We sell science kits through museum shops, schools and toy retailers, and pack them on our own line. We want a solar-powered toy Mars rover kit that a child builds, drives and then keeps on a shelf.

1. We need 100,000 kits a year. This is a cheap toy and cost decides most arguments. We sell it in two colour schemes, which must share every part's shape.
2. The builder is eight or older and has one small cross-head screwdriver. There is no glue and no soldering. No joint may need more than a firm thumb push, about 30 N.
3. It must look like a modern Mars rover, with six wheels, spread wings, a camera mast, an aerial and a dish.
4. The wings, masts and dish can be posed by hand and stay where they are put.
5. Fully open it fits within 250 mm wide, 150 mm long and 135 mm high. For storage it comes down to 125 mm wide without being taken apart.
6. It weighs no more than 160 g, ready to run.
7. It drives straight ahead on a smooth floor at 50 mm/s or more, either in full sun or on one AA cell (IEC LR6, at most 14.5 mm across and 50.5 mm long). The drive runs at 1.5 V and takes about 0.07 W.
8. The child chooses sun, cell or off. Sunlight must never charge the cell, and a short circuit must not overheat it. The cell is reached only with a tool, and its fastener can't get lost.
9. It keeps driving with its front or rear wheels on a 1 mm edge, such as a mat.
10. An upward push of 6 N at any one wheel breaks nothing.
11. It will stand on sunny windowsills at up to 60 °C. It must pass EN 71 and EN 62115.

**Design reasoning**

**What 0.07 W has to do**

The rover should weigh about 134 g with its cell, or 1.3 N. I estimate that rolling takes 1 mN·m at the axle. With 28.5 mm wheels, 50 mm/s is 34 rpm.

A small coreless motor, 7 x 16 mm, turns at 9,000 rpm on 1.5 V and 45 mA, which is 0.068 W. It gives only 0.03 mN·m, so the gearing decides whether the rover moves.

**Four choices that shape the rover**

| Choice | Loses | Why | Taken |
|---|---|---|---|
| Gearing | Three stages of 8 to 30 teeth, 53:1 | 0.03 x 53 x 0.68 = 1.1 mN·m, no reserve over rolling | Four stages, 198:1 |
| Legs | Pivoted rockers and bogies | Four more moving joints, for an edge of only 1 mm | One rigid frame a side, end wheels set higher |
| Sunlight | Working cells in the wings | Leads would cross hinges that a child folds | One panel on the deck; the wings are ornament |
| Wings | Fixed panels, plugged into the deck | They would stay 220 mm wide in storage, against 125 allowed | Hinged panels that fold on the deck |

**Drive: from motor to floor**

- Speed: 9,000 / 198 = 45 rpm, or 68 mm/s.
- Torque, at an efficiency of 0.6 (0.68 for three stages): 0.03 x 198 x 0.6 = 3.6 mN·m, against 1 needed. At stall it is 9.5 mN·m.

The motor lies across the rover. Its pinion drives three identical compound gears and then the output gear, all of module 0.5. The compound gears run on 2 mm steel pins, staggered 3.5 mm along the axle's direction. All the gears are acetal, which runs on steel almost dry and on itself with a little grease.

Both middle wheels sit on one hexagonal steel axle, 2 mm across flats, so they turn together and the rover runs straight. With 6 N at one wheel the axle bends by 6 x 24.8 = 149 N·mm. On a section modulus of 0.83 mm³ that is 180 MPa, well within cold-drawn C45.

Acetal sleeves on the axle run in 4 mm moulded bearings. Each wheel stops on the axle's end and sets its sleeve, so the child judges no depth. Each collar has 0.35 mm of end float. An 18 mm sleeve grows 0.08 mm over 40 K, so a hot windowsill doesn't jam it.

**Keeping the driven wheels on the floor**

On a rigid frame with all wheels level, any edge under one end lifts the middle wheels. I set the four idlers 0.6 mm higher. The middle wheels lie 44.4 mm behind the front ones and 46.6 mm ahead of the rear ones. They lose the floor when the front stands on 0.6 x 91 / 46.6 = 1.17 mm, or the rear on 1.23 mm.

**Legs that take a push**

Each frame plugs into a side plate by a rectangular key. The worst push is at a rear wheel, 50 mm from the key: 6 x 50 = 300 N·mm of twist. On a solid key of 5.8 x 3.3 mm that is about 20 MPa in shear. The beam beside the key bends by 6 x 45.9 = 275 N·mm, about 35 MPa on 7.8 mm³. ABS yields at about 40 MPa in tension and 23 MPa in shear at room temperature, and at less on a hot windowsill, so beam and key are the tightest places in the frame.

**Joints that hold a pose**

Every hinge is a moulded bar or stub in a moulded clip. The clip's seat is 0.2 mm smaller than the bar, and the pinch gives the friction. In most clips the lips stand in the middle over a window, so mould steel reaches them from below and the tool needs no slide there.

| Hinge | Weight, mN·m | Hold, mN·m (estimate) |
|---|---|---|
| Side wing | 1.8 | 13 |
| Outer leaf | 0.3 | 2 |
| Camera mast | 1.1 | 5 |
| Dish mast | 0.5 | 7 |
| Dish | 0.1 | 1.3 |

The rear wings hold about 9 mN·m. The leaf's clips are part of the polycarbonate wing. That plastic cracks under steady stress, so these clips are deeper and softer than the deck's. Arms beside the clips stop each wing at level, so the clips don't act as stops.

**Pieces and processes**

At 100,000 a year almost everything is injection moulded, with colour in the plastic. The second colour scheme then needs only other pellets.

| Pieces | Material | Process | What it asks of the shape |
|---|---|---|---|
| Deck, hull, nose piece, cover, gearbox shells | ABS | Moulding | Walls near 1.2 mm, 0.7° of draft |
| Side plates, frames, wheels | ABS | Moulding | Frames need slides for their barbs |
| Masts, dish, aerial, instruments | ABS | Moulding | Posts and pins lie on the parting; the dish parts along its shell |
| Six wing panels | Tinted PC | Moulding, polished tool | 1.6 mm skin with a 2.2 mm rim |
| Gears, axle sleeves | Acetal | Moulding | Gears gated in a ring round the bore |
| Axle | Steel C45, nickel plated | Sawn hexagon bar | Tumbled ends |
| Contact plates | Steel DC01, nickel plated | Stamping | Flat, with a pressed pip |
| Contact spring | Spring steel, nickel plated | Coiling | Soldered round one pip |

The ABS and PC are UV-stabilised grades. Motor, panel, switch, connector, fuse, cell, gear pins and screws are bought.

**Sun, cell or off**

The panel, 37.4 x 30.6 mm, gives 2 V and 70 mA in full sun, against the motor's 45 mA. A three-position slide switch connects the motor to the panel, to nothing or to the cell. Panel and cell have separate plus leads, so the panel can't charge the cell. A resettable fuse, which trips at 1 A, sits at the cell's plus contact.

The cell's bay is 14.8 mm wide, and a finger well beside it helps the cell out. One screw holds the cover. Its neck is thinner than its thread, so it stays in the cover when undone.

**Leads, building and service**

We wire two harnesses, one on the deck and one on the gearbox. The child joins a single keyed plug. The deck's leads weave round three posts, which take a pull, and leave a loop that lets the deck lift 45 mm.

1. The child pushes gear, sleeves and wheels on the axle and lays it in the hull.
2. The finished gearbox goes over it with two screws, and the side plates slide in from above.
3. Mast base and nose piece share one screw through the deck. The plug is joined and four screws close the body.
4. Idlers snap on the frames, and the frames into the side plates.
5. Masts, aerial, dish, cell, cover and wings follow.

Four screws underneath open the body again for service.

**Check against the brief**

| Need | Verdict |
|---|---|
| 1 Volume, two colours | Met by moulding in coloured plastic; cost not costed, so tools, pieces and packing must be priced before release |
| 2 One screwdriver, no glue or solder | Met |
| 2 Thumb push of 30 N | Missed at the axle by estimate: bores 0.02 mm tight press with about 13 MPa on a drive wheel's 37 mm², or 95 N at a friction of 0.2. They must be eased to a sliding fit; the snaps are to be tested |
| 3 Look | Met |
| 4 Poses stay | Holds are estimates; to be tested, also after heat |
| 5 Open size | Met with the masts upright: 220 x 135 x 118 mm, against 250 x 150 x 135 allowed; a mast laid flat reaches further |
| 5 Stored width | Met: about 110 mm over the wing stops |
| 6 Mass | Met by estimate: 134 g of the 160 allowed |
| 7 Speed, power, cell | Met by calculation: 68 mm/s, 0.068 W; straightness to be tested, and sun drive with the camera mast's shadow on the panel |
| 8 Supply safety | Met by the circuit and the captive screw; fuse to be tested |
| 9 1 mm edge | Contact up to 1.17 mm as drawn, which leaves only 0.09 mm at the middle wheels for moulding scatter. Frames this long usually vary by more, so the idlers must sit higher than 0.6 mm; contact and grip to be tested |
| 10 6 N at a wheel | 35 MPa in the beam and 20 MPa of shear in the key leave little reserve, and none at 60 °C, where ABS loses about a third of its strength, or for a notch. Beam and key must be thickened; then to be tested, also at 60 °C |
| 11 60 °C, EN 71, EN 62115 | To be tested |

I accept two weak spots, both outside the brief. An edge only a little above 1 mm can strand the rover, which is the price of rigid legs. Below about two thirds of full sun the panel no longer gives the motor its 45 mA. A third stays open: all poses depend on plastic springs, which relax with time and heat. Any clip that then lets its part sink needs a stiffer spring or more pinch.

design.py (build123d, millimetres) builds the pieces and their assembly, and ends with product, the parts list, where each made piece names the folder of its shop programs. Its other words: bodies: what moves as one, the first standing still; joins: how the copies of a body hold; joints: a tree, each at 0 in the pose drawn; holds_by: the pair that keeps a setting, or hand, or load; stops: copies that meet at the end of a range; couples: gears, screws, belts and cables; rolls: how it runs on the floor; cables: drawn only; order: each copy with the way it comes from, and how far; show: about six seconds of the product at work; along: threaded on before the wire is fixed; yearly: how many are made in a year; spec: the ratings, loads, sizes and flows of such a product; turn: leaves its place by turning; drives: what moves each axis; tolerances: datums, sizes and fits that matter, by piece. Part 1 of 3:

FILE: design.py
"""Solar Mars rover kit: six wheels, the middle pair driven by sunlight or one AA cell.

The front (camera mast) is toward -y, the rover's left side toward +x, y = 0 at the driven axle.
"""
import functools
import math

from build123d import *


# ---- Moulding, to 0.1 ----
WALL = 1.2
DRAFT, SHUT_OFF = 0.7, 3  # degrees: the usual draft, and that of steel that shuts on steel
LEAD_IN, FLOAT = 0.3, 0.15  # chamfers that guide a piece in; play to each side of what turns or slides, round a peg, and under a catch
BARB = 0.35  # how far a barb catches
CRUSH = 0.2  # the corners of a square peg over its round socket
PINCH, JAW_LIP = 0.2, 0.22  # jaws are drawn as moulded: the bar spreads them by PINCH, which gives the friction; each jaw's lip over its seat
SCREW_D, SCREW_L, SCREW_PILOT, SCREW_CLEAR, SCREW_HEAD = 2.2, 6.5, 1.8, 2.4, 4.2  # thread-forming screw for plastics
SCREW_DEPTH = 6  # of a pilot hole: 2 d of thread, the lead-in and room under the tip
NECK_D, NECK_L = 1.5, 2  # the cover's screw is necked to its core under the head: its thread can't fall back through the cover's pilot-size hole

# ---- Wheels and axle ----
WHEEL_D, WHEEL_W, TREAD_H, RIM_T = 28.5, 12, 0.6, 1.2
WHEEL_R = WHEEL_D / 2
RIM_R = WHEEL_R - TREAD_H
WHEEL_X = 34.2
AXLE_Z = WHEEL_R
IDLER_Z = AXLE_Z + 0.6  # the rover rests on its driven and rear wheels, and the driven ones still carry with either end on a 1 mm edge
FRONT_Y, REAR_Y = -44.4, 46.6
SPOKES, TREADS, TREAD_D = 6, 18, 1.4
HUB_D, HUB_OUT, HUB_IN, HUB_SHOULDER, DRIVE_HUB_IN = 6.4, 2.8, -3.4, -2.4, -5.5
DISH_R, WEB_OUT, WEB_IN, LIP = 8.5, 2.2, -1.8, 5.6  # the spokes are flat to DISH_R, then rise to both lips
SPOKE_ROWS = [(6.0, 0.9, 3.0, 4.6), (0.5, 0.75, 2.5, 2.4), (-6.0, 0.6, 1.7, 0.45)]  # height; half widths of stem, shoulder and tip
PIN_D, PIN_BORE, PIN_SLIT = 3.0, 3.2, 1.1  # the prongs are 6 long from the slit's round end, and bend 1.6% as the wheel goes on
STEADY_D, STEADY_L, STEADY_BORE, DRIVE_HUB_D = 2.4, 1.8, 3.6, 5  # the steady bears only when the rover is pressed down
AXLE_AF, AXLE_L = 2, 68  # hexagon bar
AXLE_BORE = AXLE_AF - 0.02  # a push fit: the flats carry the torque, and all that sits on the axle is shut in endwise
JOURNAL_D, COLLAR_D, JOURNAL_L, SLEEVE_BORE = 3.85, 4.7, 3.2, 2.4
SADDLE_X, SADDLE_T, SADDLE_W, JOURNAL_BORE = 10.2, 1.6, 6.8, 4
AXLE_FLOAT = 0.35  # at each collar: room for the axle's cut length, and for the sleeves to grow in the sun
COLLAR_X = SADDLE_X + AXLE_FLOAT
COLLAR_L = WHEEL_X + DRIVE_HUB_IN - COLLAR_X  # each wheel pushes its sleeve, and the right one the gear, until the wheel stops on the axle's end
COLLAR_WAY = COLLAR_D + 0.2  # through the hull's wall and the side plate

# ---- Deck ----
DECK_Z, DECK_T, DECK_EDGE = 54.8, 1.5, 2.1
DECK_UNDER = DECK_Z - DECK_T
DECK_OUTLINE = [(22.8, -55.3), (30.5, -38), (35.5, -37.2), (49.3, 18.5), (40.4, 32.5), (26.4, 50.3)]  # the left half, from the nose back
SEAM_Z = 38  # skirt on hull
BODY_X, BODY_FRONT, BODY_REAR, BODY_R = 25.7, -35.4, 37.3, 2.5
BULGE_X, BULGE_Y, BULGE_Z = 28.5, 20.2, 31  # the rear widens round the cell
SKIRT_BOXES, SKIRT_BOX_X, SKIRT_BOX_Z = [(-32.4, -26.8), (-23.6, -20.6)], 28, 43.8
BOSS_X, BOSS_Y, BOSS_D = 16, -47.6, 13
AERIAL_BOSS_Z, GAUGE_BOSS_Z, GAUGE_ROOM_D = 59.8, 58.4, 9.8
PANEL_L, PANEL_W, PANEL_T, PANEL_Y, PANEL_CELLS = 37.4, 30.6, 2, -15.4, 8
PANEL_Z = DECK_Z + 0.2 - PANEL_T
PANEL_PLAY, PAD_X, PAD_Y, PAD_ROOM = 0.5, 9, -3.5, 3  # solder pads under the panel
CLEAT_XS, CLEAT_Y, CLEAT_D, CLEAT_H = (11, 5, -1), 9, 2.4, 5  # the plug's leads weave round three posts
COVER_L, COVER_W, COVER_T, COVER_Y, COVER_CORNER = 62, 35.2, 1.2, 18.9, 3.8
COVER_Z = DECK_Z - 1
COVER_SCREW_X, COVER_WELL, COVER_TABS, TAB_W = 24.6, 2.2, (-10.5, 10.5), 4  # a tab at each far corner, one of them beside the cell
TRAY_X, TRAY_FRONT, TRAY_Z = 29.6, 2.1, 47.5
TAB_SLOT_Z = TRAY_Z + WALL + 1.5
CELL_D, CELL_L = 14.3, 50.3  # IEC LR6 (AA)
BAY_X, BAY_W, BAY_Y, BAY_Z = 27.3, 14.8, 28.7, SEAM_Z + WALL
FINGER_X, FINGER_Y = (-21, -8), 9.5  # a well as deep as the bay, from which a fingertip gets under the cell's plus end
CELL_Z = BAY_Z + CELL_D / 2
CONTACT_W, CONTACT_H, CONTACT_T, TAG_W, TAG_L, TAG_HOLE, PIP_D, PIP_H = 13, 12, 0.3, 2.6, 6.6, 1, 3.4, 0.4
CONTACT_X = BAY_X - 0.1  # back of each plate
CHANNEL_W, CHANNEL_H, SPIKE = CONTACT_W + 0.2, 2.9, 0.2  # each plate is pushed into two channels, where a spike on either edge bites
TAG_Z = BAY_Z - TAG_L + TAG_W / 2  # the solder eye hangs 4 clear of the bay's floor
FUSE_D, FUSE_T, FUSE_PITCH, FUSE_WIRE, FUSE_LEG, FUSE_X, FUSE_Y = 7.9, 3.1, 5.1, 0.5, 6, -19.8, 18.6
SPRING_D, SPRING_WIRE, SPRING_COILS, SPRING_FREE = 4.6, 0.4, 3, 6  # presses with 2 to 3.5 N
SPRING_L = 2 * (CONTACT_X - CONTACT_T) - PIP_H - CELL_L
BODY_SCREWS = [(side * x, y) for x, y in ((17.2, -27), (19, 29)) for side in (1, -1)]
POST_Z, POST_D, WELL_D = 32, 4.8, 4.9

# ---- Hull ----
FLOOR_Z, KEEL_Z, KEEL_Y, RAMP_Y = 15, 10.4, 11, 14.5
FEET_X, FEET_Y, FOOT_H = (16.4, 23.4), [(-32.4, -22), (25, 35.8)], 0.8
CREASE_Z = 25.3
HULL_ROWS = [(SEAM_Z, BODY_X, BODY_FRONT, BODY_REAR, BODY_R), (CREASE_Z, 25.4, -35.6, 37.1, BODY_R), (KEEL_Z - 1, 25, -32, 36.4, 4.5)]  # height, half width, front, rear, corner
POD_X, POD_W, POD_OUT, POD_R, POD_SLOPE, POD_LID_W, POD_LID_L, POD_BLEND = 12.7, 12.6, 6.6, 3.8, 27, 6.2, 4.1, 1.6
SWITCH_Y, SWITCH_SLOT_L, SWITCH_SLOT_W = -26.5, 8.8, 3
GUIDE_Z, BLISTER_W = 35, 4.6

# ---- Side plates and frames ----
PLATE_OUTLINE = [(-7.2, 12.5), (8, 12.5), (11.2, 36), (11.2, 42.6), (-9.5, 42.6), (-9.5, 36)]
FLANGE_OUTLINE = [(-17, 16.6), (-13.6, 16.6), (-10.3, 12.5), (10.3, 12.5), (12.6, 15.4), (12.6, 46.3), (-17, 46.3)]  # inside the hull
FLANGE_X, PLATE_X = 22.6, 25.4
ARM_Y, ARM_Z, ARM_W, ARM_H, ARM_END, BLOCK_OUT = -3.4, 34.2, 8.2, 5.6, 33, 40
SPUR_W, SPUR_H, SPUR_IN = 2.2, 1.4, 37  # under the block's front edge
KEY_W, KEY_H, KEY_PLAY, KEY_SEAT, KEY_SOLID, KEY_PRONG = 5.8, 3.3, 0.1, 5.8, 3.6, 1.1
KEY_CATCH = FLANGE_X - FLOAT
KEY_TIP = KEY_CATCH - 1.8
LEG_T, LEG_GROOVE, LEG_R = 3.3, 1.2, 0.5
ROCKER, BEAM_END, BOGIE, KNEE = (-28.3, 33.8), (14.3, 33.8), (23.3, 26), (35, 25.4)  # (y, z) where the members meet; the frame is rigid
HUB_BOSS_D, HUB_BOSS_IN, HUB_BOSS_OUT = 4.8, WHEEL_X + HUB_OUT + 0.2, 42.7
PIVOT_D, PIVOT_IN, ROCKER_OUT, BOGIE_OUT, RING_D, DIMPLE_D = 7.8, 35.6, 43.2, 42.3, 4.6, 2.4
# Each member: its ends, then its inner and its outer face as (distance along it, x).
LEG_IN = [(0, 38), (6, 38), (9.5, 41.4), (15.3, 41.4), (18, 36.6), (25, 36.6)]
LEG_OUT = [(0, 41.8), (4.8, 41.8), (8.8, 45.4), (17.2, 45.4), (19.8, 40.8), (25, 40.8)]
MEMBERS = [
    ((FRONT_Y, IDLER_Z), ROCKER, LEG_IN, LEG_OUT),
    ((0, AXLE_Z), BOGIE, LEG_IN, LEG_OUT),
    (ROCKER, BEAM_END, [(0, 37.2), (8.8, 37.2), (14, 34), (43.2, 34)], [(0, 41.6), (10, 41.6), (15.4, 38.4), (43.2, 38.4)]),
    (BEAM_END, BOGIE, [(-0.6, 34), (1, 34), (7, 36.6), (12, 36.6)], [(-0.6, 38.4), (1, 38.4), (7, 40.8), (12, 40.8)]),
    (BOGIE, KNEE, [(0, 36.6), (5.4, 36.6), (8.6, 41.4), (12.3, 41.4)], [(0, 40.8), (4.2, 40.8), (7, 45.4), (12.3, 45.4)]),
    ((REAR_Y, IDLER_Z), KNEE, LEG_IN[:3] + [(16.7, 41.4)], LEG_OUT[:3] + [(16.7, 45.4)]),
]

# ---- Wings: each in its hinge's frame, the bar along y, the panel toward +x ----
WING_T, WING_SKIN, WING_RIM, WING_CORNER = 2.2, 1.6, 2, 1.6
BAR_D, CLIP_R, EAR_R, EAR_T = 2.5, 2.25, 3.0, 1.9
# Each clip is a U spring. A side wing holds about 13 mN m against 1.8 of weight, a rear wing 9 and a leaf 2 against 0.3.
CLIP_FOOT, CLIP_FLOOR, LEAF_FOOT, LEAF_FLOOR = 6.4, 1.7, 7.4, 1.5  # how far each U reaches down from its bar
CLIP_BLUNT, CLIP_CORNER = 0.35, 1  # a clip's flat top, under its half width, and its corners
LIP_SHARE = 0.4  # of a clip's length: the lips stand in its middle, over a window through its bottom
LEAF_SLIT, LEAF_LIP, LEAF_LIP_SHARE = 1.5, 0.35, 0.3  # polycarbonate cracks under steady stress, so a leaf's clips are softer than the deck's, with deeper lips
STOP_X, LEAF_STOP_X, LEAF_STOP_DROP, STOP_W, STOP_GAP = 8.5, 7.5, 5.2, 3, 1.1  # arms beside the clips, free of their jaws, on which each wing rests when level
WING_AT, WING_TURN, WING_EDGE = (39.3, -28.4, 59.1), -14, 3.2
WING_OUTLINE = [(WING_EDGE, -6.8), (39.4, -1.6), (48.7, 41.2), (WING_EDGE, 50.4)]
WING_EARS = [(0, 13.8), (29.4, 43.2)]  # along the hinge; one bar runs through each group
LEAF_AT, LEAF_TURN, LEAF_EDGE = (49.2, 43.9, 0), 78.6, 2.6  # on its wing
LEAF_OUTLINE = [(LEAF_EDGE, -0.5), (28.9, -0.5), (28.9, 30), (6.5, 45.5), (LEAF_EDGE, 45.5)]
LEAF_EARS = [(8.6, 17.2), (29.6, 38.2)]
LEAF_BAR_D, LEAF_CLIP_R, LEAF_EAR_R = 2.0, 1.9, 2.3
TAIL_AT, TAIL_TURN = (41, 34.6, 57.5), 38.3
TAIL_OUTLINE = [(WING_EDGE, -7.4), (34.5, 19.7), (19.8, 38.5), (WING_EDGE, 24.6)]
TAIL_EARS = [(0, 9.25, 18.5)]

# ---- Camera mast, from its hinge ----
MAST_Y, MAST_Z = -37, 63
FOOT_W, FOOT_R, FOOT_WINDOW, MAST_BAR_D = 8, 3.1, 4, 4
# The foot holds about 5 mN m against 1.1 of weight, strained by 0.9% when seated and 2% as it snaps on. The shoulders of its relief stop the bar in its seat.
FOOT_BACK, FOOT_T, FOOT_CORNER, FOOT_RELIEF = 4.2, 1, 2, 2.8  # its back is drawn out between the cheeks, so that it is long enough to spring
ROD_D, MAST_SLEEVE_D, MAST_SLEEVE = 4, 5.4, (8.6, 18.8)
NECK_W, NECK_Z = 4.8, 32.3
BARREL_Z, BARREL_R, BARREL_X, BANDS = 40.9, 4.5, 14.8, (-11.2, -2.2, 9.2)
LENS_X, LENS_D, WINDOW_X, WINDOW_W, PIPE_D, HOOD_RIBS = -6.6, 6.6, 4, 5.4, 1.8, (-3.7, 0, 3.7)
SHELF_X, SHELF_Y, SHELF_Z, SHELF_T = 16.4, 5.3, 44.7, 1.7
HOOD_LENS_D, HOOD_LENS_Z, BARREL_RIB = 4.6, 50.6, 1
HOODS, HOOD_Y, HOOD_T = [(-14.8, -8.8, 52.6, 1.2), (-7, 7, 55, 1.8), (8.8, 14.8, 52.6, 1.2)], 4.3, 0.9  # from x, to x, top, corner
BASE_X, BASE_Y, BASE_H, CHEEK_T, CHEEK_R = 7.3, 4.4, 4.2, 1.6, 4.2
BASE_STUD_X, BASE_TAIL = 6, 1.4
BASE_PEG_X, BASE_EAR_W, BASE_EAR_H, PEG_D, PEG_L = 10.2, 4.4, 3, 2.2, 1.8
SPIGOT_Y, SPIGOT_D, SPIGOT_Z = -4.4, 4.5, 50.8  # one screw draws base and nose piece against the deck
NOSE_SCREW_Y, NOSE_SCREW_Z = MAST_Y + SPIGOT_Y, SPIGOT_Z - FLOAT - WALL

# ---- Round instrument and aerial ----
STAND_W, STAND_D, STAND_H = 5.4, 8, 11
GAUGE_X, GAUGE_Z, GAUGE_D = -11.4, 6.9, 13
PRONG_X, PRONG_W, PRONG_T, PRONG_L = 2.1, 2.4, 1.2, 5.1
SLEEVE_D, SLEEVE_H, SLEEVE_SEAT, SLEEVE_WEB = 9, 15.3, 0.5, 13
AERIAL_H, AERIAL_BALL, AERIAL_COLLAR, AERIAL_PRONG_X = 12.9, 3.3, 6.2, 1.9

# ---- Dish ----
DISH_FOOT, DISH_MAST_L, DISH_TILT = (0, 55.3, 53.9), 28.8, -37
STUB_D, STUB_X, FOOT_SLIT = 3.6, 7.8, 1.6
# Two sprung arches hold about 7 mN m against 0.5 of weight, strained by 0.8% when seated and 1.2% as the stubs snap in.
LUG_R, LUG_X, LUG_OUT, LUG_DROP = 2.7, 4.9, 8.5, 2.2
LUG_RISE = 1.4  # the crown stands clear of the stub, which makes the spring longer
FORK_X, FORK_T, FORK_Z, FORK_R, FORK_BEND, DISH_BAR_D = 4.4, 1.5, 24.3, 2.4, 1.6, 2.2
JUNCTION_X, JUNCTION_Z, DISH_ROD_D = (1, 6.2), (FORK_Z - 5.6, FORK_Z - 0.6), 3.3
DISH_L, DISH_W, DISH_CORNER, DISH_SPHERE, DISH_T = 31, 22, 3.6, 32, 1.2
DISH_Y, DISH_Z = -2.1, 6  # the shell's vertex from the bar
DISH_SLIT, DISH_LIPS = 1.3, 2.6  # the slit frees the boss's rear wall as a spring, which holds about 1.3 mN m against 0.1 of weight at 0.5% strain
FEED_AT, FEED_D, FEED_FEET = (0, -6, 16.6), 1.7, [(10.6, -10.2, 12.2), (-10.6, -10.2, 12.2), (0, 6.8, 9.8)]  # each foot: x, y and the top of its socket
FEED_PEG_D, FEED_PEG_L, FEED_KNEE = 1.5, 2, 1.05

# ---- Nose piece ----
NOSE_X, NOSE_FRONT, NOSE_Z, NOSE_BLOCK_Z = 20.4, -51.3, 47.6, 46.3
NOSE_BLOCK_X, NOSE_WINDOW = 8, (10.4, 17.4)
DRUM_D, DRUM_Y, DRUM_Z, STRAP_X, STRAP_W = 12, -47.2, 39.4, -15.4, 2.6
KNOBS, KNOB_Z, KNOB_D, ROLL_X, ROLL_Y, ROLL_D = (-4.8, 3.6), 50.4, 3.6, (-9, 8.6), -43.5, 9
NOSE_PEGS = [(-5.6, -46), (5.6, -46)]

# ---- Gearbox: four stages of 8 to 30 teeth, 198 to 1; teeth and motor ----
MODULE, PINION_Z, WHEEL_TEETH, SHIFT, BACKLASH = 0.5, 8, 30, 0.4, 0.1
PINION_ROOT, GEAR_ROOT = 1.55, 6.72
PINION_TIP, GEAR_TIP = 2.65, 7.85  # contact ratio 1.27; 1.15 with all play of two gears and their pins taken up, and over 1 with the centres 0.2 apart
STAGE = WHEEL_TEETH / PINION_Z
CENTRES = MODULE * (PINION_Z + WHEEL_TEETH) / 2
GEAR_HUB_D, GEAR_HUB, GEAR_W, GEAR_L, GEAR_BORE, STAGGER = 4.4, 0.75, 1.5, 7.1, 2.1, 3.5
GEAR_PIN_D, GEAR_PIN_L, PIN_PLAY = 2, 20, 0.02  # play to each pin's seat and keeper
SPLIT_Z, LAST_LEAN = 25.5, 10  # the lid's seam; the last pin leans back from the axle
LAST_PIN = (CENTRES * math.sin(math.radians(LAST_LEAN)), AXLE_Z + CENTRES * math.cos(math.radians(LAST_LEAN)))
MIDDLE_PIN_Y = LAST_PIN[0] + math.sqrt(CENTRES ** 2 - (SPLIT_Z - LAST_PIN[1]) ** 2)
GEAR_X = 8.4
GEARS = [(GEAR_X, MIDDLE_PIN_Y + CENTRES, SPLIT_Z), (GEAR_X - STAGGER, MIDDLE_PIN_Y, SPLIT_Z), (GEAR_X - 2 * STAGGER, *LAST_PIN)]  # hub faces, from the motor on
OUTPUT_X, OUTPUT_W, OUTPUT_COLLAR = -3.5, 3, 0.5
OUTPUT_HUB = COLLAR_X - JOURNAL_L + OUTPUT_X  # from the gear's middle to the sleeve that it butts on
OUTPUT_ROOM = BLISTER_W / 2
POCKET_R, POCKET_T = GEAR_TIP + 0.4, 1.0
MOTOR_D, MOTOR_L, MOTOR_SHAFT, MOTOR_OUT, MOTOR_X = 7, 16, 1, 5, 4.8
MOTOR_Y, PINION_L = GEARS[0][1] + CENTRES, 3.7
PINION_BORE, PINION_BAND, PINION_LAND = MOTOR_SHAFT - 0.03, (-0.04, 0.02), 1.5  # tight at both ends of its band, over a short land; pressed on flush with the shaft's end
CRADLE_X, CRADLE_BORE, CRADLE_RISE = (-7.8, 0.4), MOTOR_D - 0.1, 1  # the motor's seat: half the can's length, 0.1 tight
MOTOR_RPM, MOTOR_TORQUE, MOTOR_STALL, EFFICIENCY = 9000, 0.03e-3, 0.08e-3, 0.6  # N m; 68 mm a second and 3.6 mN m at the axle, of which rolling takes 1
CASE_X, CASE_FRONT, CASE_REAR, CASE_Z, CASE_T, LID_FRONT = 12.5, -30.5, 34.9, 20.8, 1.1, -10
LID_Z = SPLIT_Z + MOTOR_D / 2 + FLOAT + CASE_T
CASE_FLOOR = CASE_Z + CASE_T
CATCHES, CATCH_W, CATCH_DROP, CATCH_PLAY, LOOP_W = (1.5, 21), 4, 1.6, 0.05, 7.2
SOCKETS, SOCKET_AF, SOCKET_WALL, SOCKET_L = [(side * 9.4, y) for y in (-27, 31.6) for side in (1, -1)], 2.8, 1.0, 2.9
CASE_SCREWS = [(side * 8.9, -12.2) for side in (1, -1)]
SWITCH_L, SWITCH_W, SWITCH_H, SWITCH_LEVER, SWITCH_TRAVEL, SWITCH_PINS = 10.6, 4.4, 4.5, (2, 1.5, 4), 2, (-3, -1, 1, 3)
NEST_H, NEST_RIB = 3, 0.15  # the switch is wired first, then pushed up between six ribs under the case, which backs it
CONNECTOR_L, CONNECTOR_W, CONNECTOR_H, CONNECTOR_Y, POLES, PLUG_IN, PLUG_OUT = 7.9, 4.5, 9, -15.5, (-2, 0, 2), 4, 2  # crimped on the leads
LATCH_W, LATCH_T = 4, 1.1  # keeps the socket in its nest when the plug is pulled
LEAD_D, PIN_SLOT_W, LEAD_GAP, LEAD_SLOT_Y, LEAD_NOTCH_W = 0.8, 2.8, 2.4, -21, 4.4  # every opening for a lead is open to one side, so that the wired parts are laid in

TOP, SIDE, FRONT = Plane.XY, Plane.YZ, Plane.XZ  # sketches in (x, y), (y, z), (x, z); distances along +z, +x, -y
CUT, KEEP = Mode.SUBTRACT, Mode.INTERSECT
FOOT_CLIP = Location(Plane((0, 0, 0), x_dir=(0, 0, 1), z_dir=(0, -1, 0)))  # the camera mast's clip opens to the front
DISH_CLIP = Location(Plane((0, 0, 0), x_dir=(0, 1, 0), z_dir=(0, 0, -1)))  # the dish's opens downward


# ---- Sketches and features that many pieces share ----
def outline(points, r=0.0):
    with BuildSketch() as sketch:
        area = sum(a[0] * b[1] - a[1] * b[0] for a, b in zip(points, [*points[1:], points[0]]))
        Polygon(*(points if area > 0 else points[::-1]), align=None)
        if r:
            fillet(sketch.vertices(), r)
    return sketch.sketch


def rect(u0, u1, v0, v1, r=0.0):
    return outline([(u0, v0), (u1, v0), (u1, v1), (u0, v1)], r)


def centred(u, v, width, height, r=0.0):
    return rect(u - width / 2, u + width / 2, v - height / 2, v + height / 2, r)


def disc(u, v, d):
    with BuildSketch() as sketch:
        with Locations((u, v)):
            Circle(d / 2)
    return sketch.sketch


def oval(u, v, length, width):
    with BuildSketch() as sketch:
        with Locations((u, v)):
            SlotOverall(length, width)
    return sketch.sketch


def hexagon(u, v, flats):
    with BuildSketch() as sketch:
        with Locations((u, v)):
            RegularPolygon(flats / 2, 6, major_radius=False)
    return sketch.sketch


def arch(u, v, r, foot):
    """Round about (u, v), with straight sides that run to the height foot."""
    way = math.copysign(r, v - foot)
    with BuildSketch() as sketch:
        with BuildLine():
            ThreePointArc((u + way, v), (u, v + way), (u - way, v))
            Polyline((u - way, v), (u - way, foot), (u + way, foot), (u + way, v))
        make_face()
    return sketch.sketch


def hood_outline(x0, x1, bottom, top, r):
    with BuildSketch() as sketch:
        add(rect(x0, x1, bottom, top))
        fillet(sketch.vertices().group_by(Axis.Y)[-1], r)
    return sketch.sketch


def octagon(length, width, corner, v=0.0, r=0.0):
    return outline(both_sides([(length / 2 - corner, v - width / 2), (length / 2, v - width / 2 + corner), (length / 2, v + width / 2 - corner), (length / 2 - corner, v + width / 2)]), r)


def inset(sketch, by):
    with BuildSketch() as smaller:
        add(sketch)
        offset(amount=-by, kind=Kind.INTERSECTION)
    return smaller.sketch


def both_sides(half):
    return [*half, *((-u, v) for u, v in half[::-1])]


def prism(sketch, plane, start, end, taper=0.0):
    """The sketch extruded from start to end; it narrows toward end by taper degrees."""
    base = plane.offset(start)
    with BuildPart(mode=Mode.PRIVATE) as body:
        extrude(base * sketch, amount=end - start, dir=plane.z_dir)
        if taper:
            walls = [face for face in body.faces() if abs(face.normal_at().dot(plane.z_dir)) < 0.5]
            draft(walls, base, taper if end > start else -taper)
    return body.part


def pad(sketch, plane, start, end, taper=0.0, mode=Mode.ADD):
    add(prism(sketch, plane, start, end, taper), mode=mode)


def pocket(sketch, plane, start, end, taper=0.0):
    pad(sketch, plane, start, end, taper, CUT)


def pad_both(sketch, plane, back, front, taper=DRAFT):
    """Drafted both ways from the parting at 0."""
    pad(sketch, plane, 0, front, taper)
    pad(sketch, plane, 0, -back, taper)


def rod(a, b, d, tip_d=None):
    a, b = Vector(a), Vector(b)
    base = Plane(a, z_dir=b - a)
    return Solid.make_cone(d / 2, tip_d / 2, (b - a).length, base) if tip_d else Solid.make_cylinder(d / 2, (b - a).length, base)


def turned(profile, axis=Axis.Z, plane=FRONT):
    with BuildPart(mode=Mode.PRIVATE) as body:
        revolve(plane * outline(profile), axis)
    return body.part


def peg(u, v, d, plane, start, end, lead=LEAD_IN):
    """A round peg with a lead-in at its tip."""
    step = math.copysign(lead, end - start)
    pad(disc(u, v, d), plane, start, end - step)
    pad(disc(u, v, d), plane, end - step, end, 30)


def crush_peg(u, v, socket, start, end, lead=LEAD_IN):
    """An upright square peg whose four corners crush in a round socket, as ribs do."""
    flats, step = (socket + CRUSH) / math.sqrt(2), math.copysign(lead, end - start)
    pad(centred(u, v, flats, flats), TOP, start, end - step)
    pad(centred(u, v, flats, flats), TOP, end - step, end, 30)


def pilot(u, v, start, way, depth=SCREW_DEPTH):
    """An upright hole for a screw to form its thread in, with a lead-in."""
    pocket(disc(u, v, SCREW_PILOT), TOP, start, start + way * depth, 0.5)
    pocket(disc(u, v, SCREW_PILOT + 2 * LEAD_IN), TOP, start, start + way * 2 * LEAD_IN, 30)


def seat_r(bar):
    return (bar - PINCH) / 2


def lip_height(bar, catch=JAW_LIP):
    """Where a lip leaves the seat, from the bar's axis."""
    return math.sqrt(seat_r(bar) ** 2 - (seat_r(bar) - catch) ** 2)


def cradle(bar, reach, depth, slit):
    """The room at a clip's ends: a seat that pinches the bar and is open toward +v, and a slit to depth behind."""
    seat, slope = seat_r(bar), math.tan(math.radians(DRAFT))
    with BuildSketch() as sketch:
        Circle(seat)
        add(outline(both_sides([(seat, 0), (seat + reach * slope, reach)])))
        add(outline(both_sides([(slit / 2 - depth * slope, -depth), (slit / 2, reach / 2)]), min(0.4 * slit, 0.9)))
    return sketch.sketch


def jaws(bar, reach, back, catch):
    """The room in a clip's middle: a mouth between two lips that flares toward +v, and a window as wide as the seat behind."""
    seat, lip, land = seat_r(bar), seat_r(bar) - catch, lip_height(bar, catch) + LEAD_IN
    with BuildSketch() as sketch:
        Circle(seat)
        add(outline(both_sides([(lip, 0), (lip, land), (lip + 0.4 * (reach - land), reach)])))
        add(outline(both_sides([(seat, 0), (seat + back * math.tan(math.radians(DRAFT)), -back)])))
    return sketch.sketch


def lip_zone(width, length, back, reach):
    """The middle of a clip, which is length long at the bar; it narrows toward the mouth."""
    return prism(centred(0, 0, width, length + 2 * back * math.tan(math.radians(SHUT_OFF))), TOP, -back, reach, SHUT_OFF)


def clip_room(bar, length, lips, reach, depth, back, slit=None, catch=JAW_LIP):
    """The room in a clip about the y axis that opens toward +z. Nothing lies behind the lips, so it draws straight."""
    middle = lip_zone(4 * bar, lips, back, reach)
    with BuildPart(mode=Mode.PRIVATE) as room:
        pad(cradle(bar, reach, depth, slit or 2 * (seat_r(bar) - JAW_LIP)), FRONT, -length / 2, length / 2)
        add(middle, mode=CUT)
        with BuildPart():
            pad(jaws(bar, reach, back, catch), FRONT, -length / 2, length / 2)
            add(middle, mode=KEEP)
    return room.part


def gaps(ears):
    """The clips' places between the ears of a hinge."""
    return [(a + EAR_T + FLOAT, b - FLOAT) for group in ears for a, b in zip(group, group[1:])]


def stop_places(ears):
    """The middles of a hinge's two stop arms: between its groups of ears, or to either side of its only one."""
    off = STOP_GAP + STOP_W / 2
    return ears[0][-1] - FLOAT + off, ears[-1][0] + EAR_T + FLOAT - off


def clip(y0, y1, r, foot, parting):
    """An upright lug about the y axis with a blunt top, drafted both ways from parting."""
    flare = parting * math.tan(math.radians(DRAFT))
    plan = rect(-r - flare, r + flare, y0 - flare, y1 + flare)
    with BuildPart(mode=Mode.PRIVATE) as body:
        pad(hood_outline(-r, r, -parting, r - CLIP_BLUNT, CLIP_CORNER), FRONT, -y0, -y1)
        pad(plan, TOP, -parting, 0, DRAFT)
        if foot > parting + FLOAT:
            pad(plan, TOP, -parting, -foot, DRAFT)
    return body.part


def wing_clip_room(y0, y1, bar, r, foot, floor, share=LIP_SHARE, slit=None, catch=JAW_LIP):
    return Pos(0, (y0 + y1) / 2, 0) * clip_room(bar, y1 - y0 + 2 * FLOAT, share * (y1 - y0), r + 0.1, foot - floor, foot + 0.1, slit, catch)


def stop_arm(y, side_view, foot, parting, side=1):
    """An arm that passes under a wing's ear and rises to its underside, drafted both ways from parting."""
    plan = centred(0, y, 4 * STOP_X, STOP_W)
    with BuildPart(mode=Mode.PRIVATE) as arm:
        if parting > WING_T:
            pad(plan, TOP, -parting, -WING_T, DRAFT)
        if foot > parting + FLOAT:
            pad(plan, TOP, -parting, -foot, DRAFT)
        pad(outline([(side * x, z) for x, z in side_view]), FRONT, -y - STOP_W, -y + STOP_W, mode=KEEP)
    return arm.part


def mirrored(piece):
    with BuildPart() as other:
        add(piece)
        mirror(about=Plane.YZ, mode=Mode.REPLACE)
    return other.part


def hinge_place(at, turn, side):
    return Pos(side * at[0], at[1], at[2]) * Rot(0, 0, side * turn)


# ---- Deck ----
def skirt_outline(grow):
    x, bulge, rear = BODY_X + grow, BULGE_X + grow, BODY_REAR + grow
    with BuildSketch() as sketch:
        add(rect(-x, x, BODY_FRONT - grow, BAY_Y, BODY_R + grow))
        add(rect(-bulge, bulge, BULGE_Y - grow, rear, 1.6 + grow))
    return sketch.sketch


def plate_window(play):
    with BuildSketch() as sketch:
        add(outline(PLATE_OUTLINE))
        fillet(sketch.vertices().group_by(Axis.Y)[-1], 2.6)
        if play:
            offset(amount=play, kind=Kind.INTERSECTION)
    return sketch.sketch


def deck_hinges():
    """Each wing's hinge: its place, its ears, its height over the deck's lower edge, and its side."""
    hinges = (WING_AT, WING_TURN, WING_EARS), (TAIL_AT, TAIL_TURN, TAIL_EARS)
    return [(hinge_place(at, turn, side), ears, at[2] - DECK_Z + DECK_EDGE, side) for at, turn, ears in hinges for side in (1, -1)]


def deck_stop(y, height, side):
    """A stop arm; its root runs out in the deck."""
    under, root = -EAR_R - FLOAT, DECK_EDGE - height - 0.5
    side_view = [(-4, -height), (-4, root), (-2, under), (WING_EDGE - 0.8, under), (WING_EDGE + 0.6, -WING_T), (STOP_X - 0.1, -WING_T), (STOP_X, -height)]
    belly = [(2, -CLIP_FOOT), (-3, -CLIP_FOOT)] if CLIP_FOOT > height + FLOAT else []
    return stop_arm(y, side_view + belly, CLIP_FOOT, height, side)


def tab_slot(y):
    """The slot for a tab of the cover: open to the tray, but shut toward the cell's bay."""
    end = -TRAY_X + WALL + (1 if y < 0 else -0.3)
    return rect(-COVER_L / 2 - 0.2, end, COVER_Y + y - TAB_W / 2 - 0.2, COVER_Y + y + TAB_W / 2 + 0.2)


def aerial_boss():
    """A fluted cone with a seat for the aerial's sleeve."""
    with BuildPart(mode=Mode.PRIVATE) as boss:
        pad(disc(0, 0, BOSS_D + 0.4), TOP, DECK_Z, DECK_Z + 0.7)
        pad(disc(0, 0, BOSS_D - 0.5), TOP, DECK_Z + 0.7, AERIAL_BOSS_Z, 11)
        with PolarLocations(BOSS_D / 2 + 0.45, 6, 0):
            pocket(disc(0, 0, 2.6), TOP, DECK_Z + 0.7, AERIAL_BOSS_Z, 3)
        pocket(disc(0, 0, SLEEVE_D + 0.2), TOP, AERIAL_BOSS_Z, AERIAL_BOSS_Z - SLEEVE_SEAT)
        pocket(rect(-AERIAL_PRONG_X - 0.1, AERIAL_PRONG_X + 0.1, -PRONG_W / 2 - 0.1, PRONG_W / 2 + 0.1), TOP, DECK_Z, AERIAL_BOSS_Z)
    return boss.part


def gauge_boss():
    """A low hollow cone round a guide for the round instrument's prongs."""
    with BuildPart(mode=Mode.PRIVATE) as boss:
        pad(disc(0, 0, BOSS_D), TOP, DECK_Z, GAUGE_BOSS_Z - 1.2, 8)
        pad(disc(0, 0, BOSS_D - 0.7), TOP, GAUGE_BOSS_Z - 1.2, GAUGE_BOSS_Z, 40)
        pocket(disc(0, 0, GAUGE_ROOM_D), TOP, DECK_UNDER, GAUGE_BOSS_Z - 1.5, 3)
        pad(disc(0, 0, 7), TOP, GAUGE_BOSS_Z - 1.5, GAUGE_BOSS_Z - PRONG_L, 2)
        pocket(rect(-PRONG_X - 0.1, PRONG_X + 0.1, -PRONG_W / 2 - 0.1, PRONG_W / 2 + 0.1), TOP, GAUGE_BOSS_Z - PRONG_L, GAUGE_BOSS_Z, -0.5)
    return boss.part


def dish_lug(side):
    """An arch on an arm; the mast's stub snaps in from below, past a lip on its rear leg, up to a shoulder on each leg."""
    _, y, z = DISH_FOOT
    faces, seat, crown = (side * LUG_X, side * LUG_OUT), seat_r(STUB_D), LUG_R - JAW_LIP
    legs = both_sides([(LUG_R, -LUG_DROP), (LUG_R, 0), (crown - 0.05, LUG_RISE + 0.4)])
    mouth = [(seat - JAW_LIP, 0), (seat - JAW_LIP, -lip_height(STUB_D) - LEAD_IN), (seat, -LUG_DROP), (-seat, -LUG_DROP), (-seat, 0)]
    with BuildPart(mode=Mode.PRIVATE) as lug:
        pad(rect(DECK_OUTLINE[-1][1] - 1, y, DECK_Z - DECK_EDGE, DECK_Z), SIDE, *faces)
        pad(Pos(y, z) * (outline(legs) + disc(0, LUG_RISE, 2 * crown)), SIDE, *faces)
        pocket(Pos(y, z) * (outline(mouth) + disc(0, 0, 2 * seat) + arch(0, LUG_RISE, seat - JAW_LIP, 0)), SIDE, *faces)
    return lug.part


@functools.cache
def make_deck():
    plan, edge = outline(both_sides(DECK_OUTLINE), 1.5), DECK_Z - DECK_EDGE
    bay_front, bay_rear = BAY_Y - BAY_W / 2, BAY_Y + BAY_W / 2
    with BuildPart() as deck:
        # plate with a rim turned down, open under the round instrument's boss
        pad(plan, TOP, edge, DECK_Z)
        fillet(deck.edges().group_by(Axis.Z)[-1], 0.5)
        pocket(inset(plan, 1.3), TOP, edge, DECK_UNDER)
        pocket(disc(-BOSS_X, BOSS_Y, GAUGE_ROOM_D), TOP, DECK_UNDER, GAUGE_BOSS_Z - 1.5, 3)
        with BuildPart():  # skirt, with its two mock equipment boxes on each side and the windows for the side plates
            pad(skirt_outline(0), TOP, SEAM_Z, DECK_UNDER, -DRAFT)
            for side in (1, -1):
                for y0, y1 in SKIRT_BOXES:
                    pad(rect(side * (BODY_X - 0.5), side * SKIRT_BOX_X, y0, y1), TOP, DECK_UNDER, SKIRT_BOX_Z, 2)
            pocket(skirt_outline(-WALL), TOP, SEAM_Z, DECK_UNDER, DRAFT)
            pocket(plate_window(FLOAT), SIDE, -BULGE_X, BULGE_X)
        with BuildPart():  # underside of the panel's bed, the cover's ledge, the tray, the finger's well and the cell's bay
            pad(rect(-PANEL_L / 2 - 1.5, PANEL_L / 2 + 1.5, PANEL_Y - PANEL_W / 2 - 1.5, TRAY_FRONT + 1), TOP, DECK_UNDER, PANEL_Z - WALL)
            pad(rect(-PANEL_L / 2, PANEL_L / 2, PAD_Y - 3.8, TRAY_FRONT + 1), TOP, PANEL_Z - WALL, PANEL_Z - PAD_ROOM - WALL, DRAFT)
            pad(octagon(COVER_L + 2.8, COVER_W + 2.8, COVER_CORNER, COVER_Y), TOP, DECK_UNDER, edge)
            pad(rect(-TRAY_X, TRAY_X, TRAY_FRONT, bay_front, 2.5), TOP, DECK_UNDER, TRAY_Z, DRAFT)
            pad(rect(FINGER_X[0] - WALL, FINGER_X[1] + WALL, FINGER_Y - WALL, BAY_Y, 3 + WALL), TOP, SEAM_Z, TRAY_Z, -DRAFT)
            pad(rect(-BAY_X - 0.5, BAY_X + 0.5, bay_front - WALL, bay_rear + 0.5), TOP, SEAM_Z, DECK_UNDER, -DRAFT)
        with BuildPart(mode=CUT):  # panel's recess, with a channel and a hole for its leads
            pad(centred(0, PANEL_Y, PANEL_L + 2 * PANEL_PLAY, PANEL_W + 2 * PANEL_PLAY, 0.5), TOP, DECK_Z, PANEL_Z)
            pad(rect(-PANEL_L / 2 + WALL, PANEL_L / 2 - WALL, PAD_Y - 2.6, PAD_Y + 3.6), TOP, PANEL_Z, PANEL_Z - PAD_ROOM, DRAFT)
            pad(rect(-4, 4, PAD_Y - 2, PAD_Y + 2, 1.9), TOP, PANEL_Z, PANEL_Z - PAD_ROOM - WALL)
        with BuildPart(mode=CUT):  # cover's recess, the slots for its tabs, the tray's two halves, the bay for one AA cell
            pad(octagon(COVER_L + 0.4, COVER_W + 0.4, COVER_CORNER, COVER_Y, 1), TOP, DECK_Z, COVER_Z)
            for y in COVER_TABS:
                pad(tab_slot(y), TOP, COVER_Z, TAB_SLOT_Z)
            for side in (1, -1):
                pad(rect(side * WALL / 2, side * (TRAY_X - WALL), TRAY_FRONT + WALL, bay_front - 1.4, 1.4), TOP, COVER_Z, TRAY_Z + WALL, DRAFT)
            pad(rect(-BAY_X, BAY_X, bay_front, bay_rear), TOP, BAY_Z, COVER_Z, -DRAFT)
            pad(rect(*FINGER_X, FINGER_Y, BAY_Y, 3), TOP, BAY_Z, COVER_Z, -DRAFT)
            for side in (1, -1):  # slits for the contacts' tags
                pad(rect(side * (BAY_X - 1.1), side * (BAY_X - 0.05), BAY_Y - TAG_W / 2 - 0.1, BAY_Y + TAG_W / 2 + 0.1), TOP, BAY_Z, SEAM_Z)
        with BuildPart():  # channels for the contact plates, the cover's screw boss, posts for the hull's screws and for the leads
            face = CONTACT_X - CONTACT_T
            for side in (1, -1):
                for way in (1, -1):
                    wall = BAY_Y + way * (BAY_W / 2 + 0.4)
                    pad(rect(side * (face - 1.1), side * (face - 0.1), BAY_Y + way * (CONTACT_W / 2 - 1.5), wall), TOP, BAY_Z, BAY_Z + CHANNEL_H)
                    pad(rect(side * (face - 0.1), side * (BAY_X + 0.2), BAY_Y + way * CHANNEL_W / 2, wall), TOP, BAY_Z, BAY_Z + CHANNEL_H)
            pad(disc(COVER_SCREW_X, COVER_Y, POST_D - 0.3), TOP, COVER_Z - COVER_WELL, TRAY_Z + WALL, -DRAFT)
            pad(disc(COVER_SCREW_X, COVER_Y, POST_D - 0.3), TOP, TRAY_Z + 0.5, COVER_Z - COVER_WELL - SCREW_DEPTH - 1)
            for x in CLEAT_XS:
                pad(disc(x, CLEAT_Y, CLEAT_D), TOP, TRAY_Z, TRAY_Z - CLEAT_H, DRAFT)
            for x, y in BODY_SCREWS:
                pad(disc(x, y, POST_D), TOP, POST_Z, SEAM_Z if y > 0 else PANEL_Z - WALL, -0.5)
            with Locations((BOSS_X, BOSS_Y)):
                add(aerial_boss())
            with Locations((-BOSS_X, BOSS_Y)):
                add(gauge_boss())
        with BuildPart(mode=CUT):  # room for the cover's well and the mast base's spigot, and the hollow under the aerial's boss
            pad(disc(COVER_SCREW_X, COVER_Y, SCREW_HEAD + 2.7), TOP, COVER_Z, COVER_Z - COVER_WELL, 1)
            pad(disc(0, NOSE_SCREW_Y, SPIGOT_D + 2 * FLOAT), TOP, DECK_Z, DECK_UNDER)
            for x, y in BODY_SCREWS:
                if y < 0:  # the long posts are cored from under the panel
                    pad(disc(x, y, POST_D - 2.1), TOP, PANEL_Z, SEAM_Z + WALL, 0.5)
            pad(disc(BOSS_X, BOSS_Y, SLEEVE_D), TOP, DECK_UNDER, AERIAL_BOSS_Z - SLEEVE_SEAT - WALL, 8)
        pilot(COVER_SCREW_X, COVER_Y, COVER_Z - COVER_WELL, -1, SCREW_DEPTH + 0.2)
        for x, y in BODY_SCREWS:
            pilot(x, y, POST_Z, 1, SEAM_Z - POST_Z)
        with BuildPart():  # pegs that locate the mast base and the nose piece, lugs for the dish mast
            for side in (1, -1):
                peg(side * BASE_PEG_X, MAST_Y, PEG_D, TOP, DECK_Z, DECK_Z + PEG_L)
                add(dish_lug(side))
            for x, y in NOSE_PEGS:
                peg(x, y, PEG_D, TOP, DECK_UNDER, DECK_UNDER - PEG_L)
        # wing clips, and the arms that stop the wings at level
        clips = [(place, *gap, height) for place, ears, height, _ in deck_hinges() for gap in gaps(ears)]
        add([place * clip(y0, y1, CLIP_R, CLIP_FOOT, height) for place, y0, y1, height in clips])
        add([place * wing_clip_room(y0, y1, BAR_D, CLIP_R, CLIP_FOOT, CLIP_FLOOR) for place, y0, y1, _ in clips], mode=CUT)
        add([place * deck_stop(y, height, side) for place, ears, height, side in deck_hinges() for y in stop_places(ears)])
    return deck.part


@functools.cache
def make_battery_cover():
    with BuildPart() as cover:
        pad(octagon(COVER_L, COVER_W, COVER_CORNER, r=1), TOP, 0, COVER_T)
        # raised field with a key at front and rear, and a flash sunk in it
        pad(octagon(COVER_L - 7, COVER_W - 7, 5), TOP, COVER_T, COVER_T + 0.3)
        for way in (1, -1):
            rim = way * (COVER_W / 2 - 3.5)
            pocket(outline(both_sides([(7.5, rim), (4.2, rim - way * 6)])), TOP, COVER_T, COVER_T + 0.3)
            pad(outline(both_sides([(5, rim), (3.2, rim - way * 3.4)])), TOP, COVER_T, COVER_T + 0.3)
        pocket(outline([(-10, -2.2), (0.8, 4), (1.2, 0.8), (10, 2.2), (-0.8, -4), (-1.2, -0.8)]), TOP, COVER_T, COVER_T + 0.3)
        # screw well; undone, the screw hangs by its neck in the well's floor and lifts the cover
        pad(disc(COVER_SCREW_X, 0, SCREW_HEAD + 2.2), TOP, 0, -COVER_WELL)
        pocket(disc(COVER_SCREW_X, 0, SCREW_HEAD + 0.2), TOP, COVER_T + 0.3, 1 - COVER_WELL)
        pocket(disc(COVER_SCREW_X, 0, SCREW_PILOT), TOP, 0, -COVER_WELL)
        # tabs that hook under the deck
        end, ledge = -COVER_L / 2, DECK_Z - DECK_EDGE - COVER_Z - FLOAT
        for y in COVER_TABS:
            pad(outline([(end, 0), (end, ledge), (end - 1.1, ledge), (end - 1.1, ledge - 1), (end + 1.1, ledge - 1), (end + 1.1, 0)]), FRONT, -y - TAB_W / 2, -y + TAB_W / 2)
    return cover.part


# ---- Hull ----
def hull_body(shrink):
    """The tub's outer form, or with shrink its room."""
    floor, keel = FLOOR_Z + shrink, KEEL_Z + shrink
    with BuildPart(mode=Mode.PRIVATE) as body:
        for z, x, front, rear, r in HULL_ROWS:
            front = max(front, BODY_FRONT + (SEAM_Z - z) / 70) if shrink else front
            with BuildSketch(TOP.offset(z)):
                add(rect(shrink - x, x - shrink, front + shrink, rear - shrink, r - shrink))
        loft(ruled=True)
        steps = [(KEEL_Y - shrink / 2, keel), (RAMP_Y - shrink / 2, floor), (50, floor), (50, SEAM_Z + 1)]
        pad(outline(both_sides(steps)), SIDE, -40, 40, mode=KEEP)
    return body.part


def blister(wall):
    """The keel's bulge under the output gear; with wall 0 its room."""
    half = BLISTER_W / 2 + 1.1 * wall
    with BuildPart(mode=Mode.PRIVATE) as body:
        pad(disc(0, AXLE_Z, 2 * (POCKET_R + wall)), SIDE, OUTPUT_X - half - 1, OUTPUT_X + half + 1)
        pad(rect(OUTPUT_X - half, OUTPUT_X + half, -KEEL_Y, KEEL_Y), TOP, KEEL_Z + WALL + 0.1 - wall, 0, 1, KEEP)
    return body.part


def pod_plan(side, shrink):
    x, half = side * POD_X, POD_W / 2 - shrink
    with BuildSketch() as sketch:
        add(rect(x - half, x + half, BODY_FRONT - POD_OUT + shrink, BODY_FRONT + 6))
        fillet(sketch.vertices().group_by(Axis.Y)[0], POD_R - shrink)
    return sketch.sketch


def under_pod_slope(drop, back):
    """All that lies drop or more under the pods' sloping tops, and in front of back, which is drafted."""
    front, top, slope = BODY_FRONT - POD_OUT - 1, SEAM_Z - 0.4 - drop, math.tan(math.radians(POD_SLOPE))
    side_view = [(back, CREASE_Z), (back - 0.3, top + (back - 0.3 - BODY_FRONT) * slope), (front, top + (front - BODY_FRONT) * slope), (front, CREASE_Z)]
    return prism(outline(side_view), SIDE, -BODY_X, BODY_X)


def pod(side):
    """A front pod: it leans in toward its sloping top, which has a sunk lid."""
    with BuildPart(mode=Mode.PRIVATE) as body:
        pad(pod_plan(side, 0), TOP, CREASE_Z, SEAM_Z, 8)
        add(under_pod_slope(0, BODY_FRONT + 0.6), mode=KEEP)
        with BuildPart(mode=CUT):
            pad(rect(side * POD_X - POD_LID_W / 2, side * POD_X + POD_LID_W / 2, BODY_FRONT - POD_LID_L, BODY_FRONT + 3, 1.3), TOP, SEAM_Z, SEAM_Z - 5, 1)
            add(under_pod_slope(0.8, BODY_FRONT + 3), mode=CUT)
    return body.part


def pod_room(side):
    """A pod is open below."""
    with BuildPart(mode=Mode.PRIVATE) as room:
        pad(pod_plan(side, WALL), TOP, CREASE_Z, SEAM_Z, 8)
        add(under_pod_slope(2.1, HULL_ROWS[1][2]), mode=KEEP)
    return room.part

@functools.cache
def make_hull():
    floor = FLOOR_Z + WALL
    flange_front, flange_rear = FLANGE_OUTLINE[0][0], FLANGE_OUTLINE[-2][0]
    with BuildPart() as hull:
        add(hull_body(0))
        with BuildPart():  # front pods, rear bulges under the cell's bay, a foot at each corner, the blister
            for side in (1, -1):
                with BuildPart() as bulge:
                    pad(rect(side * (BODY_X - 3.5), side * BULGE_X, BULGE_Y, BODY_REAR - 0.05, 1.6), TOP, SEAM_Z, BULGE_Z, 1.5)
                    fillet(bulge.edges().group_by(Axis.Z)[0], 1.2)
                add(pod(side))
                for ends in FEET_Y:
                    pad(rect(*(side * x for x in FEET_X), *ends, 2), TOP, FLOOR_Z + 0.5, FLOOR_Z - FOOT_H)
            add(blister(POCKET_T))
        upright = [edge for edge in hull.edges() if edge.length > 10 and abs(edge.tangent_at().Z) > 0.9]
        fillet([edge for edge in upright if abs(edge.center().Y - BODY_FRONT) < 0.5 and abs(edge.center().X) < POD_X + POD_W / 2], POD_BLEND)  # the pods blend into the front
        with BuildPart(mode=CUT):
            add([hull_body(WALL), blister(0)])
            for side in (1, -1):
                pad(rect(side * (BODY_X - 5), side * (BULGE_X - 1.05), BULGE_Y + WALL, BODY_REAR - WALL - 0.15, 0.6), TOP, SEAM_Z, BULGE_Z + WALL, DRAFT)
                add(pod_room(side))
        with BuildPart():  # guides for the side plates' flanges, saddles for the axle's sleeves, posts for the gearbox's screws
            for side in (1, -1):
                for end, way in ((flange_front, -1), (flange_rear, 1)):
                    pad(rect(side * (FLANGE_X - 1.5), side * (BODY_X - 1), end - way * 1.3, end + way * 1.6), TOP, KEEL_Z + WALL, GUIDE_Z, 0.5)
                saddle = rect(-SADDLE_W / 2, SADDLE_W / 2, KEEL_Z + WALL, AXLE_Z) - disc(0, AXLE_Z, JOURNAL_BORE)
                pad(saddle, SIDE, side * (SADDLE_X - SADDLE_T), side * SADDLE_X)
            for x, y in CASE_SCREWS:
                pad(disc(x, y, POST_D), TOP, CASE_Z, KEEL_Z + WALL, -DRAFT)
            add(hull_body(WALL / 2), mode=KEEP)
        for x, y in CASE_SCREWS:
            pilot(x, y, CASE_Z, -1)
        with BuildPart(mode=CUT):  # slots and windows for the side plates, notches for the axle's sleeves
            for side in (1, -1):
                slot = side * (FLANGE_X - FLOAT / 2), side * (FLANGE_X + WALL + FLOAT / 2)
                pad(rect(*slot, flange_front - FLOAT, flange_rear + FLOAT), TOP, floor, SEAM_Z, -0.5)
                pad(outline(FLANGE_OUTLINE), SIDE, *slot)
                pad(plate_window(FLOAT), SIDE, side * (FLANGE_X + 0.5), side * BULGE_X)
                pad(disc(0, AXLE_Z, COLLAR_WAY), SIDE, side * (FLANGE_X - 1), side * BULGE_X)
        with BuildPart():  # screw wells, pegs that locate the gearbox
            for x, y in BODY_SCREWS:
                pad(disc(x, y, WELL_D + 2 * WALL), TOP, floor, POST_Z + 1, DRAFT)
            for x, y in SOCKETS:
                tip = floor + SOCKET_L - LEAD_IN
                pad(hexagon(x, y, SOCKET_AF - FLOAT), TOP, floor, tip - LEAD_IN)
                pad(hexagon(x, y, SOCKET_AF - FLOAT), TOP, tip - LEAD_IN, tip, 30)
        with BuildPart(mode=CUT):  # the wells are open below; slot for the switch's lever
            for x, y in BODY_SCREWS:
                pad(disc(x, y, POST_D + 0.25), TOP, POST_Z + 1, POST_Z)
                pad(disc(x, y, WELL_D), TOP, FLOOR_Z - FOOT_H, POST_Z - WALL, 0.5)
                pad(disc(x, y, SCREW_CLEAR), TOP, POST_Z - WALL, POST_Z)
            pad(centred(0, SWITCH_Y, SWITCH_SLOT_L, SWITCH_SLOT_W, 0.6), TOP, FLOOR_Z, floor)
    return hull.part


@functools.cache
def make_nose_piece():
    rear, face = BODY_FRONT - 0.3, -NOSE_FRONT
    with BuildPart() as nose:
        # a bar with a deeper block at one end and a drum at the other
        pad(rect(-NOSE_X, NOSE_X - 1, NOSE_FRONT, rear, 0.6), TOP, DECK_UNDER, NOSE_Z, 2)
        pad(rect(NOSE_BLOCK_X, NOSE_X, NOSE_FRONT - 0.6, rear + 0.05, 0.7), TOP, DECK_UNDER, NOSE_BLOCK_Z, 3)
        with BuildPart():
            pad(disc(-BOSS_X, DRUM_Y, DRUM_D) & rect(-BODY_X, 0, NOSE_FRONT - 1.2, 0), TOP, DECK_UNDER, DRUM_Z, 1.5)
            pad(disc(-BOSS_X, DRUM_Y, DRUM_D + 2 * (DECK_UNDER - DRUM_Z) - 2.2), TOP, DECK_UNDER, DRUM_Z, 45, KEEP)
        with BuildPart():  # strap down the drum's flat
            pad(arch(STRAP_X, NOSE_BLOCK_Z - 0.8, STRAP_W / 2, DECK_UNDER), FRONT, face + 0.5, face + 2.5)
            pad(centred(STRAP_X, NOSE_FRONT, STRAP_W - 0.1, 3.8), TOP, DECK_UNDER, DRUM_Z, DRAFT, KEEP)
        # hollow from above
        pocket(rect(-NOSE_X + WALL, NOSE_BLOCK_X + 2 * WALL, NOSE_FRONT + WALL, rear - WALL), TOP, DECK_UNDER, NOSE_Z + WALL, 2)
        pocket(rect(NOSE_BLOCK_X + WALL, NOSE_X - WALL, NOSE_FRONT + 1.6, rear - WALL), TOP, DECK_UNDER, NOSE_BLOCK_Z + WALL, 3)
        pocket(disc(-BOSS_X, DRUM_Y + 0.2, DRUM_D - 3), TOP, DECK_UNDER, DRUM_Z + WALL, 1.5)
        # mock instruments: a hooded window, two knobs, a roll underneath
        pocket(rect(*NOSE_WINDOW, NOSE_FRONT - 2, NOSE_FRONT + 0.6), TOP, NOSE_BLOCK_Z, KNOB_Z + 0.5, 3)
        for x in KNOBS:
            pad(disc(x, KNOB_Z, KNOB_D), FRONT, face - 0.5, face + 0.4, 10)
            pad(disc(x, KNOB_Z, KNOB_D - 1.2), FRONT, face + 0.4, face + 1.3, 10)
            pad(disc(x + 1.3, KNOB_Z - 1.3, KNOB_D / 2), FRONT, face - 0.5, face + 0.7, 10)
        pad(disc(ROLL_Y, NOSE_Z + 3.4, ROLL_D) & rect(NOSE_FRONT, rear, 0, NOSE_Z + 0.3), SIDE, *ROLL_X)
        for x, y in NOSE_PEGS:  # sockets, a little short, so that the rim seats on the deck
            pad(disc(x, y, 2 * PEG_D), TOP, NOSE_Z + WALL, DECK_UNDER - LEAD_IN, DRAFT)
            pocket(disc(x, y, PEG_D + FLOAT), TOP, DECK_UNDER, DECK_UNDER - PEG_L - 0.2)
        # a cup that bears on the deck round the mast base's spigot, with the screw's well under it
        pad(arch(0, NOSE_SCREW_Y, WELL_D / 2 + WALL, rear - WALL / 2), TOP, NOSE_Z + WALL / 2, DECK_UNDER, DRAFT)
        pocket(disc(0, NOSE_SCREW_Y, SPIGOT_D + 2 * FLOAT), TOP, DECK_UNDER, NOSE_SCREW_Z + WALL)
        pocket(disc(0, NOSE_SCREW_Y, WELL_D), TOP, NOSE_BLOCK_Z, NOSE_SCREW_Z, DRAFT)
        pocket(disc(0, NOSE_SCREW_Y, SCREW_CLEAR), TOP, NOSE_SCREW_Z, DECK_UNDER)
    return nose.part


# ---- Running gear ----
def key_outline(grow):
    return centred(ARM_Y, ARM_Z, KEY_W + grow, KEY_H + grow)


@functools.cache
def make_side_plate_left():
    with BuildPart() as plate:
        pad(outline(FLANGE_OUTLINE, 0.6), SIDE, FLANGE_X, FLANGE_X + WALL)
        pad(plate_window(0), SIDE, FLANGE_X + WALL, PLATE_X)
        collar = rect(-20, ARM_Y + ARM_W / 2 + 0.2, ARM_Z - ARM_H / 2 - 0.2, ARM_Z + ARM_H / 2 + 0.2)  # the key's barbs catch on it
        pocket((inset(plate_window(0), WALL) & rect(-20, 20, AXLE_Z + COLLAR_WAY / 2 + WALL, 60)) - collar, SIDE, FLANGE_X, PLATE_X - WALL)
        pad(centred(ARM_Y, ARM_Z, ARM_W, ARM_H, LEG_R), SIDE, PLATE_X, ARM_END, DRAFT)
        pocket(key_outline(KEY_PLAY), SIDE, ARM_END, ARM_END - KEY_SEAT)
        pocket(key_outline(KEY_PLAY + 2 * LEAD_IN), SIDE, ARM_END, ARM_END - 2 * LEAD_IN, 30)
        pocket(key_outline(2 * KEY_PLAY), SIDE, ARM_END - KEY_SEAT, FLANGE_X, -DRAFT)
        pocket(arch(0, AXLE_Z, COLLAR_WAY / 2, 0), SIDE, FLANGE_X, PLATE_X)  # straddles the axle's sleeve
    return plate.part


def make_side_plate_right():
    return mirrored(make_side_plate_left())


def member_plane(a, b):
    """The plane of a frame member's side view: u along it from a, v along +x."""
    return Plane((0, *a), x_dir=(0, b[0] - a[0], b[1] - a[1]), z_dir=Vector(0, b[0] - a[0], b[1] - a[1]).cross(Vector(1, 0, 0)))


def member(a, b, inner, outer, width, ends=0.0, r=0.0):
    """A bar that steps in and out between its inner and outer face, drafted toward the outside."""
    plane = member_plane(a, b)
    flat = Plane((0, *a), x_dir=plane.x_dir, z_dir=(1, 0, 0))
    with BuildPart(mode=Mode.PRIVATE) as bar:
        pad(outline(inner + outer[::-1]), plane, -width, width)
        pad(rect(inner[0][0] + ends, inner[-1][0] - ends, -width / 2 - 0.08, width / 2 + 0.08), flat, ARM_END, ARM_END + 14, DRAFT, KEEP)
        if r:  # along both edges of the outer face
            ridges = [edge for face in bar.faces() if face.normal_at().X > 0.3 for edge in face.edges()]
            fillet([edge for edge in ridges if abs(edge.tangent_at().dot(plane.z_dir)) < 0.5], r)
    return bar.part


def pin_slit(y):
    """The upright slit of an idler's pin; its round end lies in the boss."""
    run = HUB_BOSS_IN - WHEEL_X - HUB_SHOULDER + 2
    half = PIN_SLIT / 2 + run * math.tan(math.radians(DRAFT))
    plan = disc(HUB_BOSS_IN, y, PIN_SLIT) + outline([(x, y + v) for v, x in both_sides([(PIN_SLIT / 2, HUB_BOSS_IN), (half, HUB_BOSS_IN - run)])])
    return prism(plan, TOP, IDLER_Z - HUB_BOSS_D / 2 - 0.1, IDLER_Z + HUB_BOSS_D / 2 + 0.1)
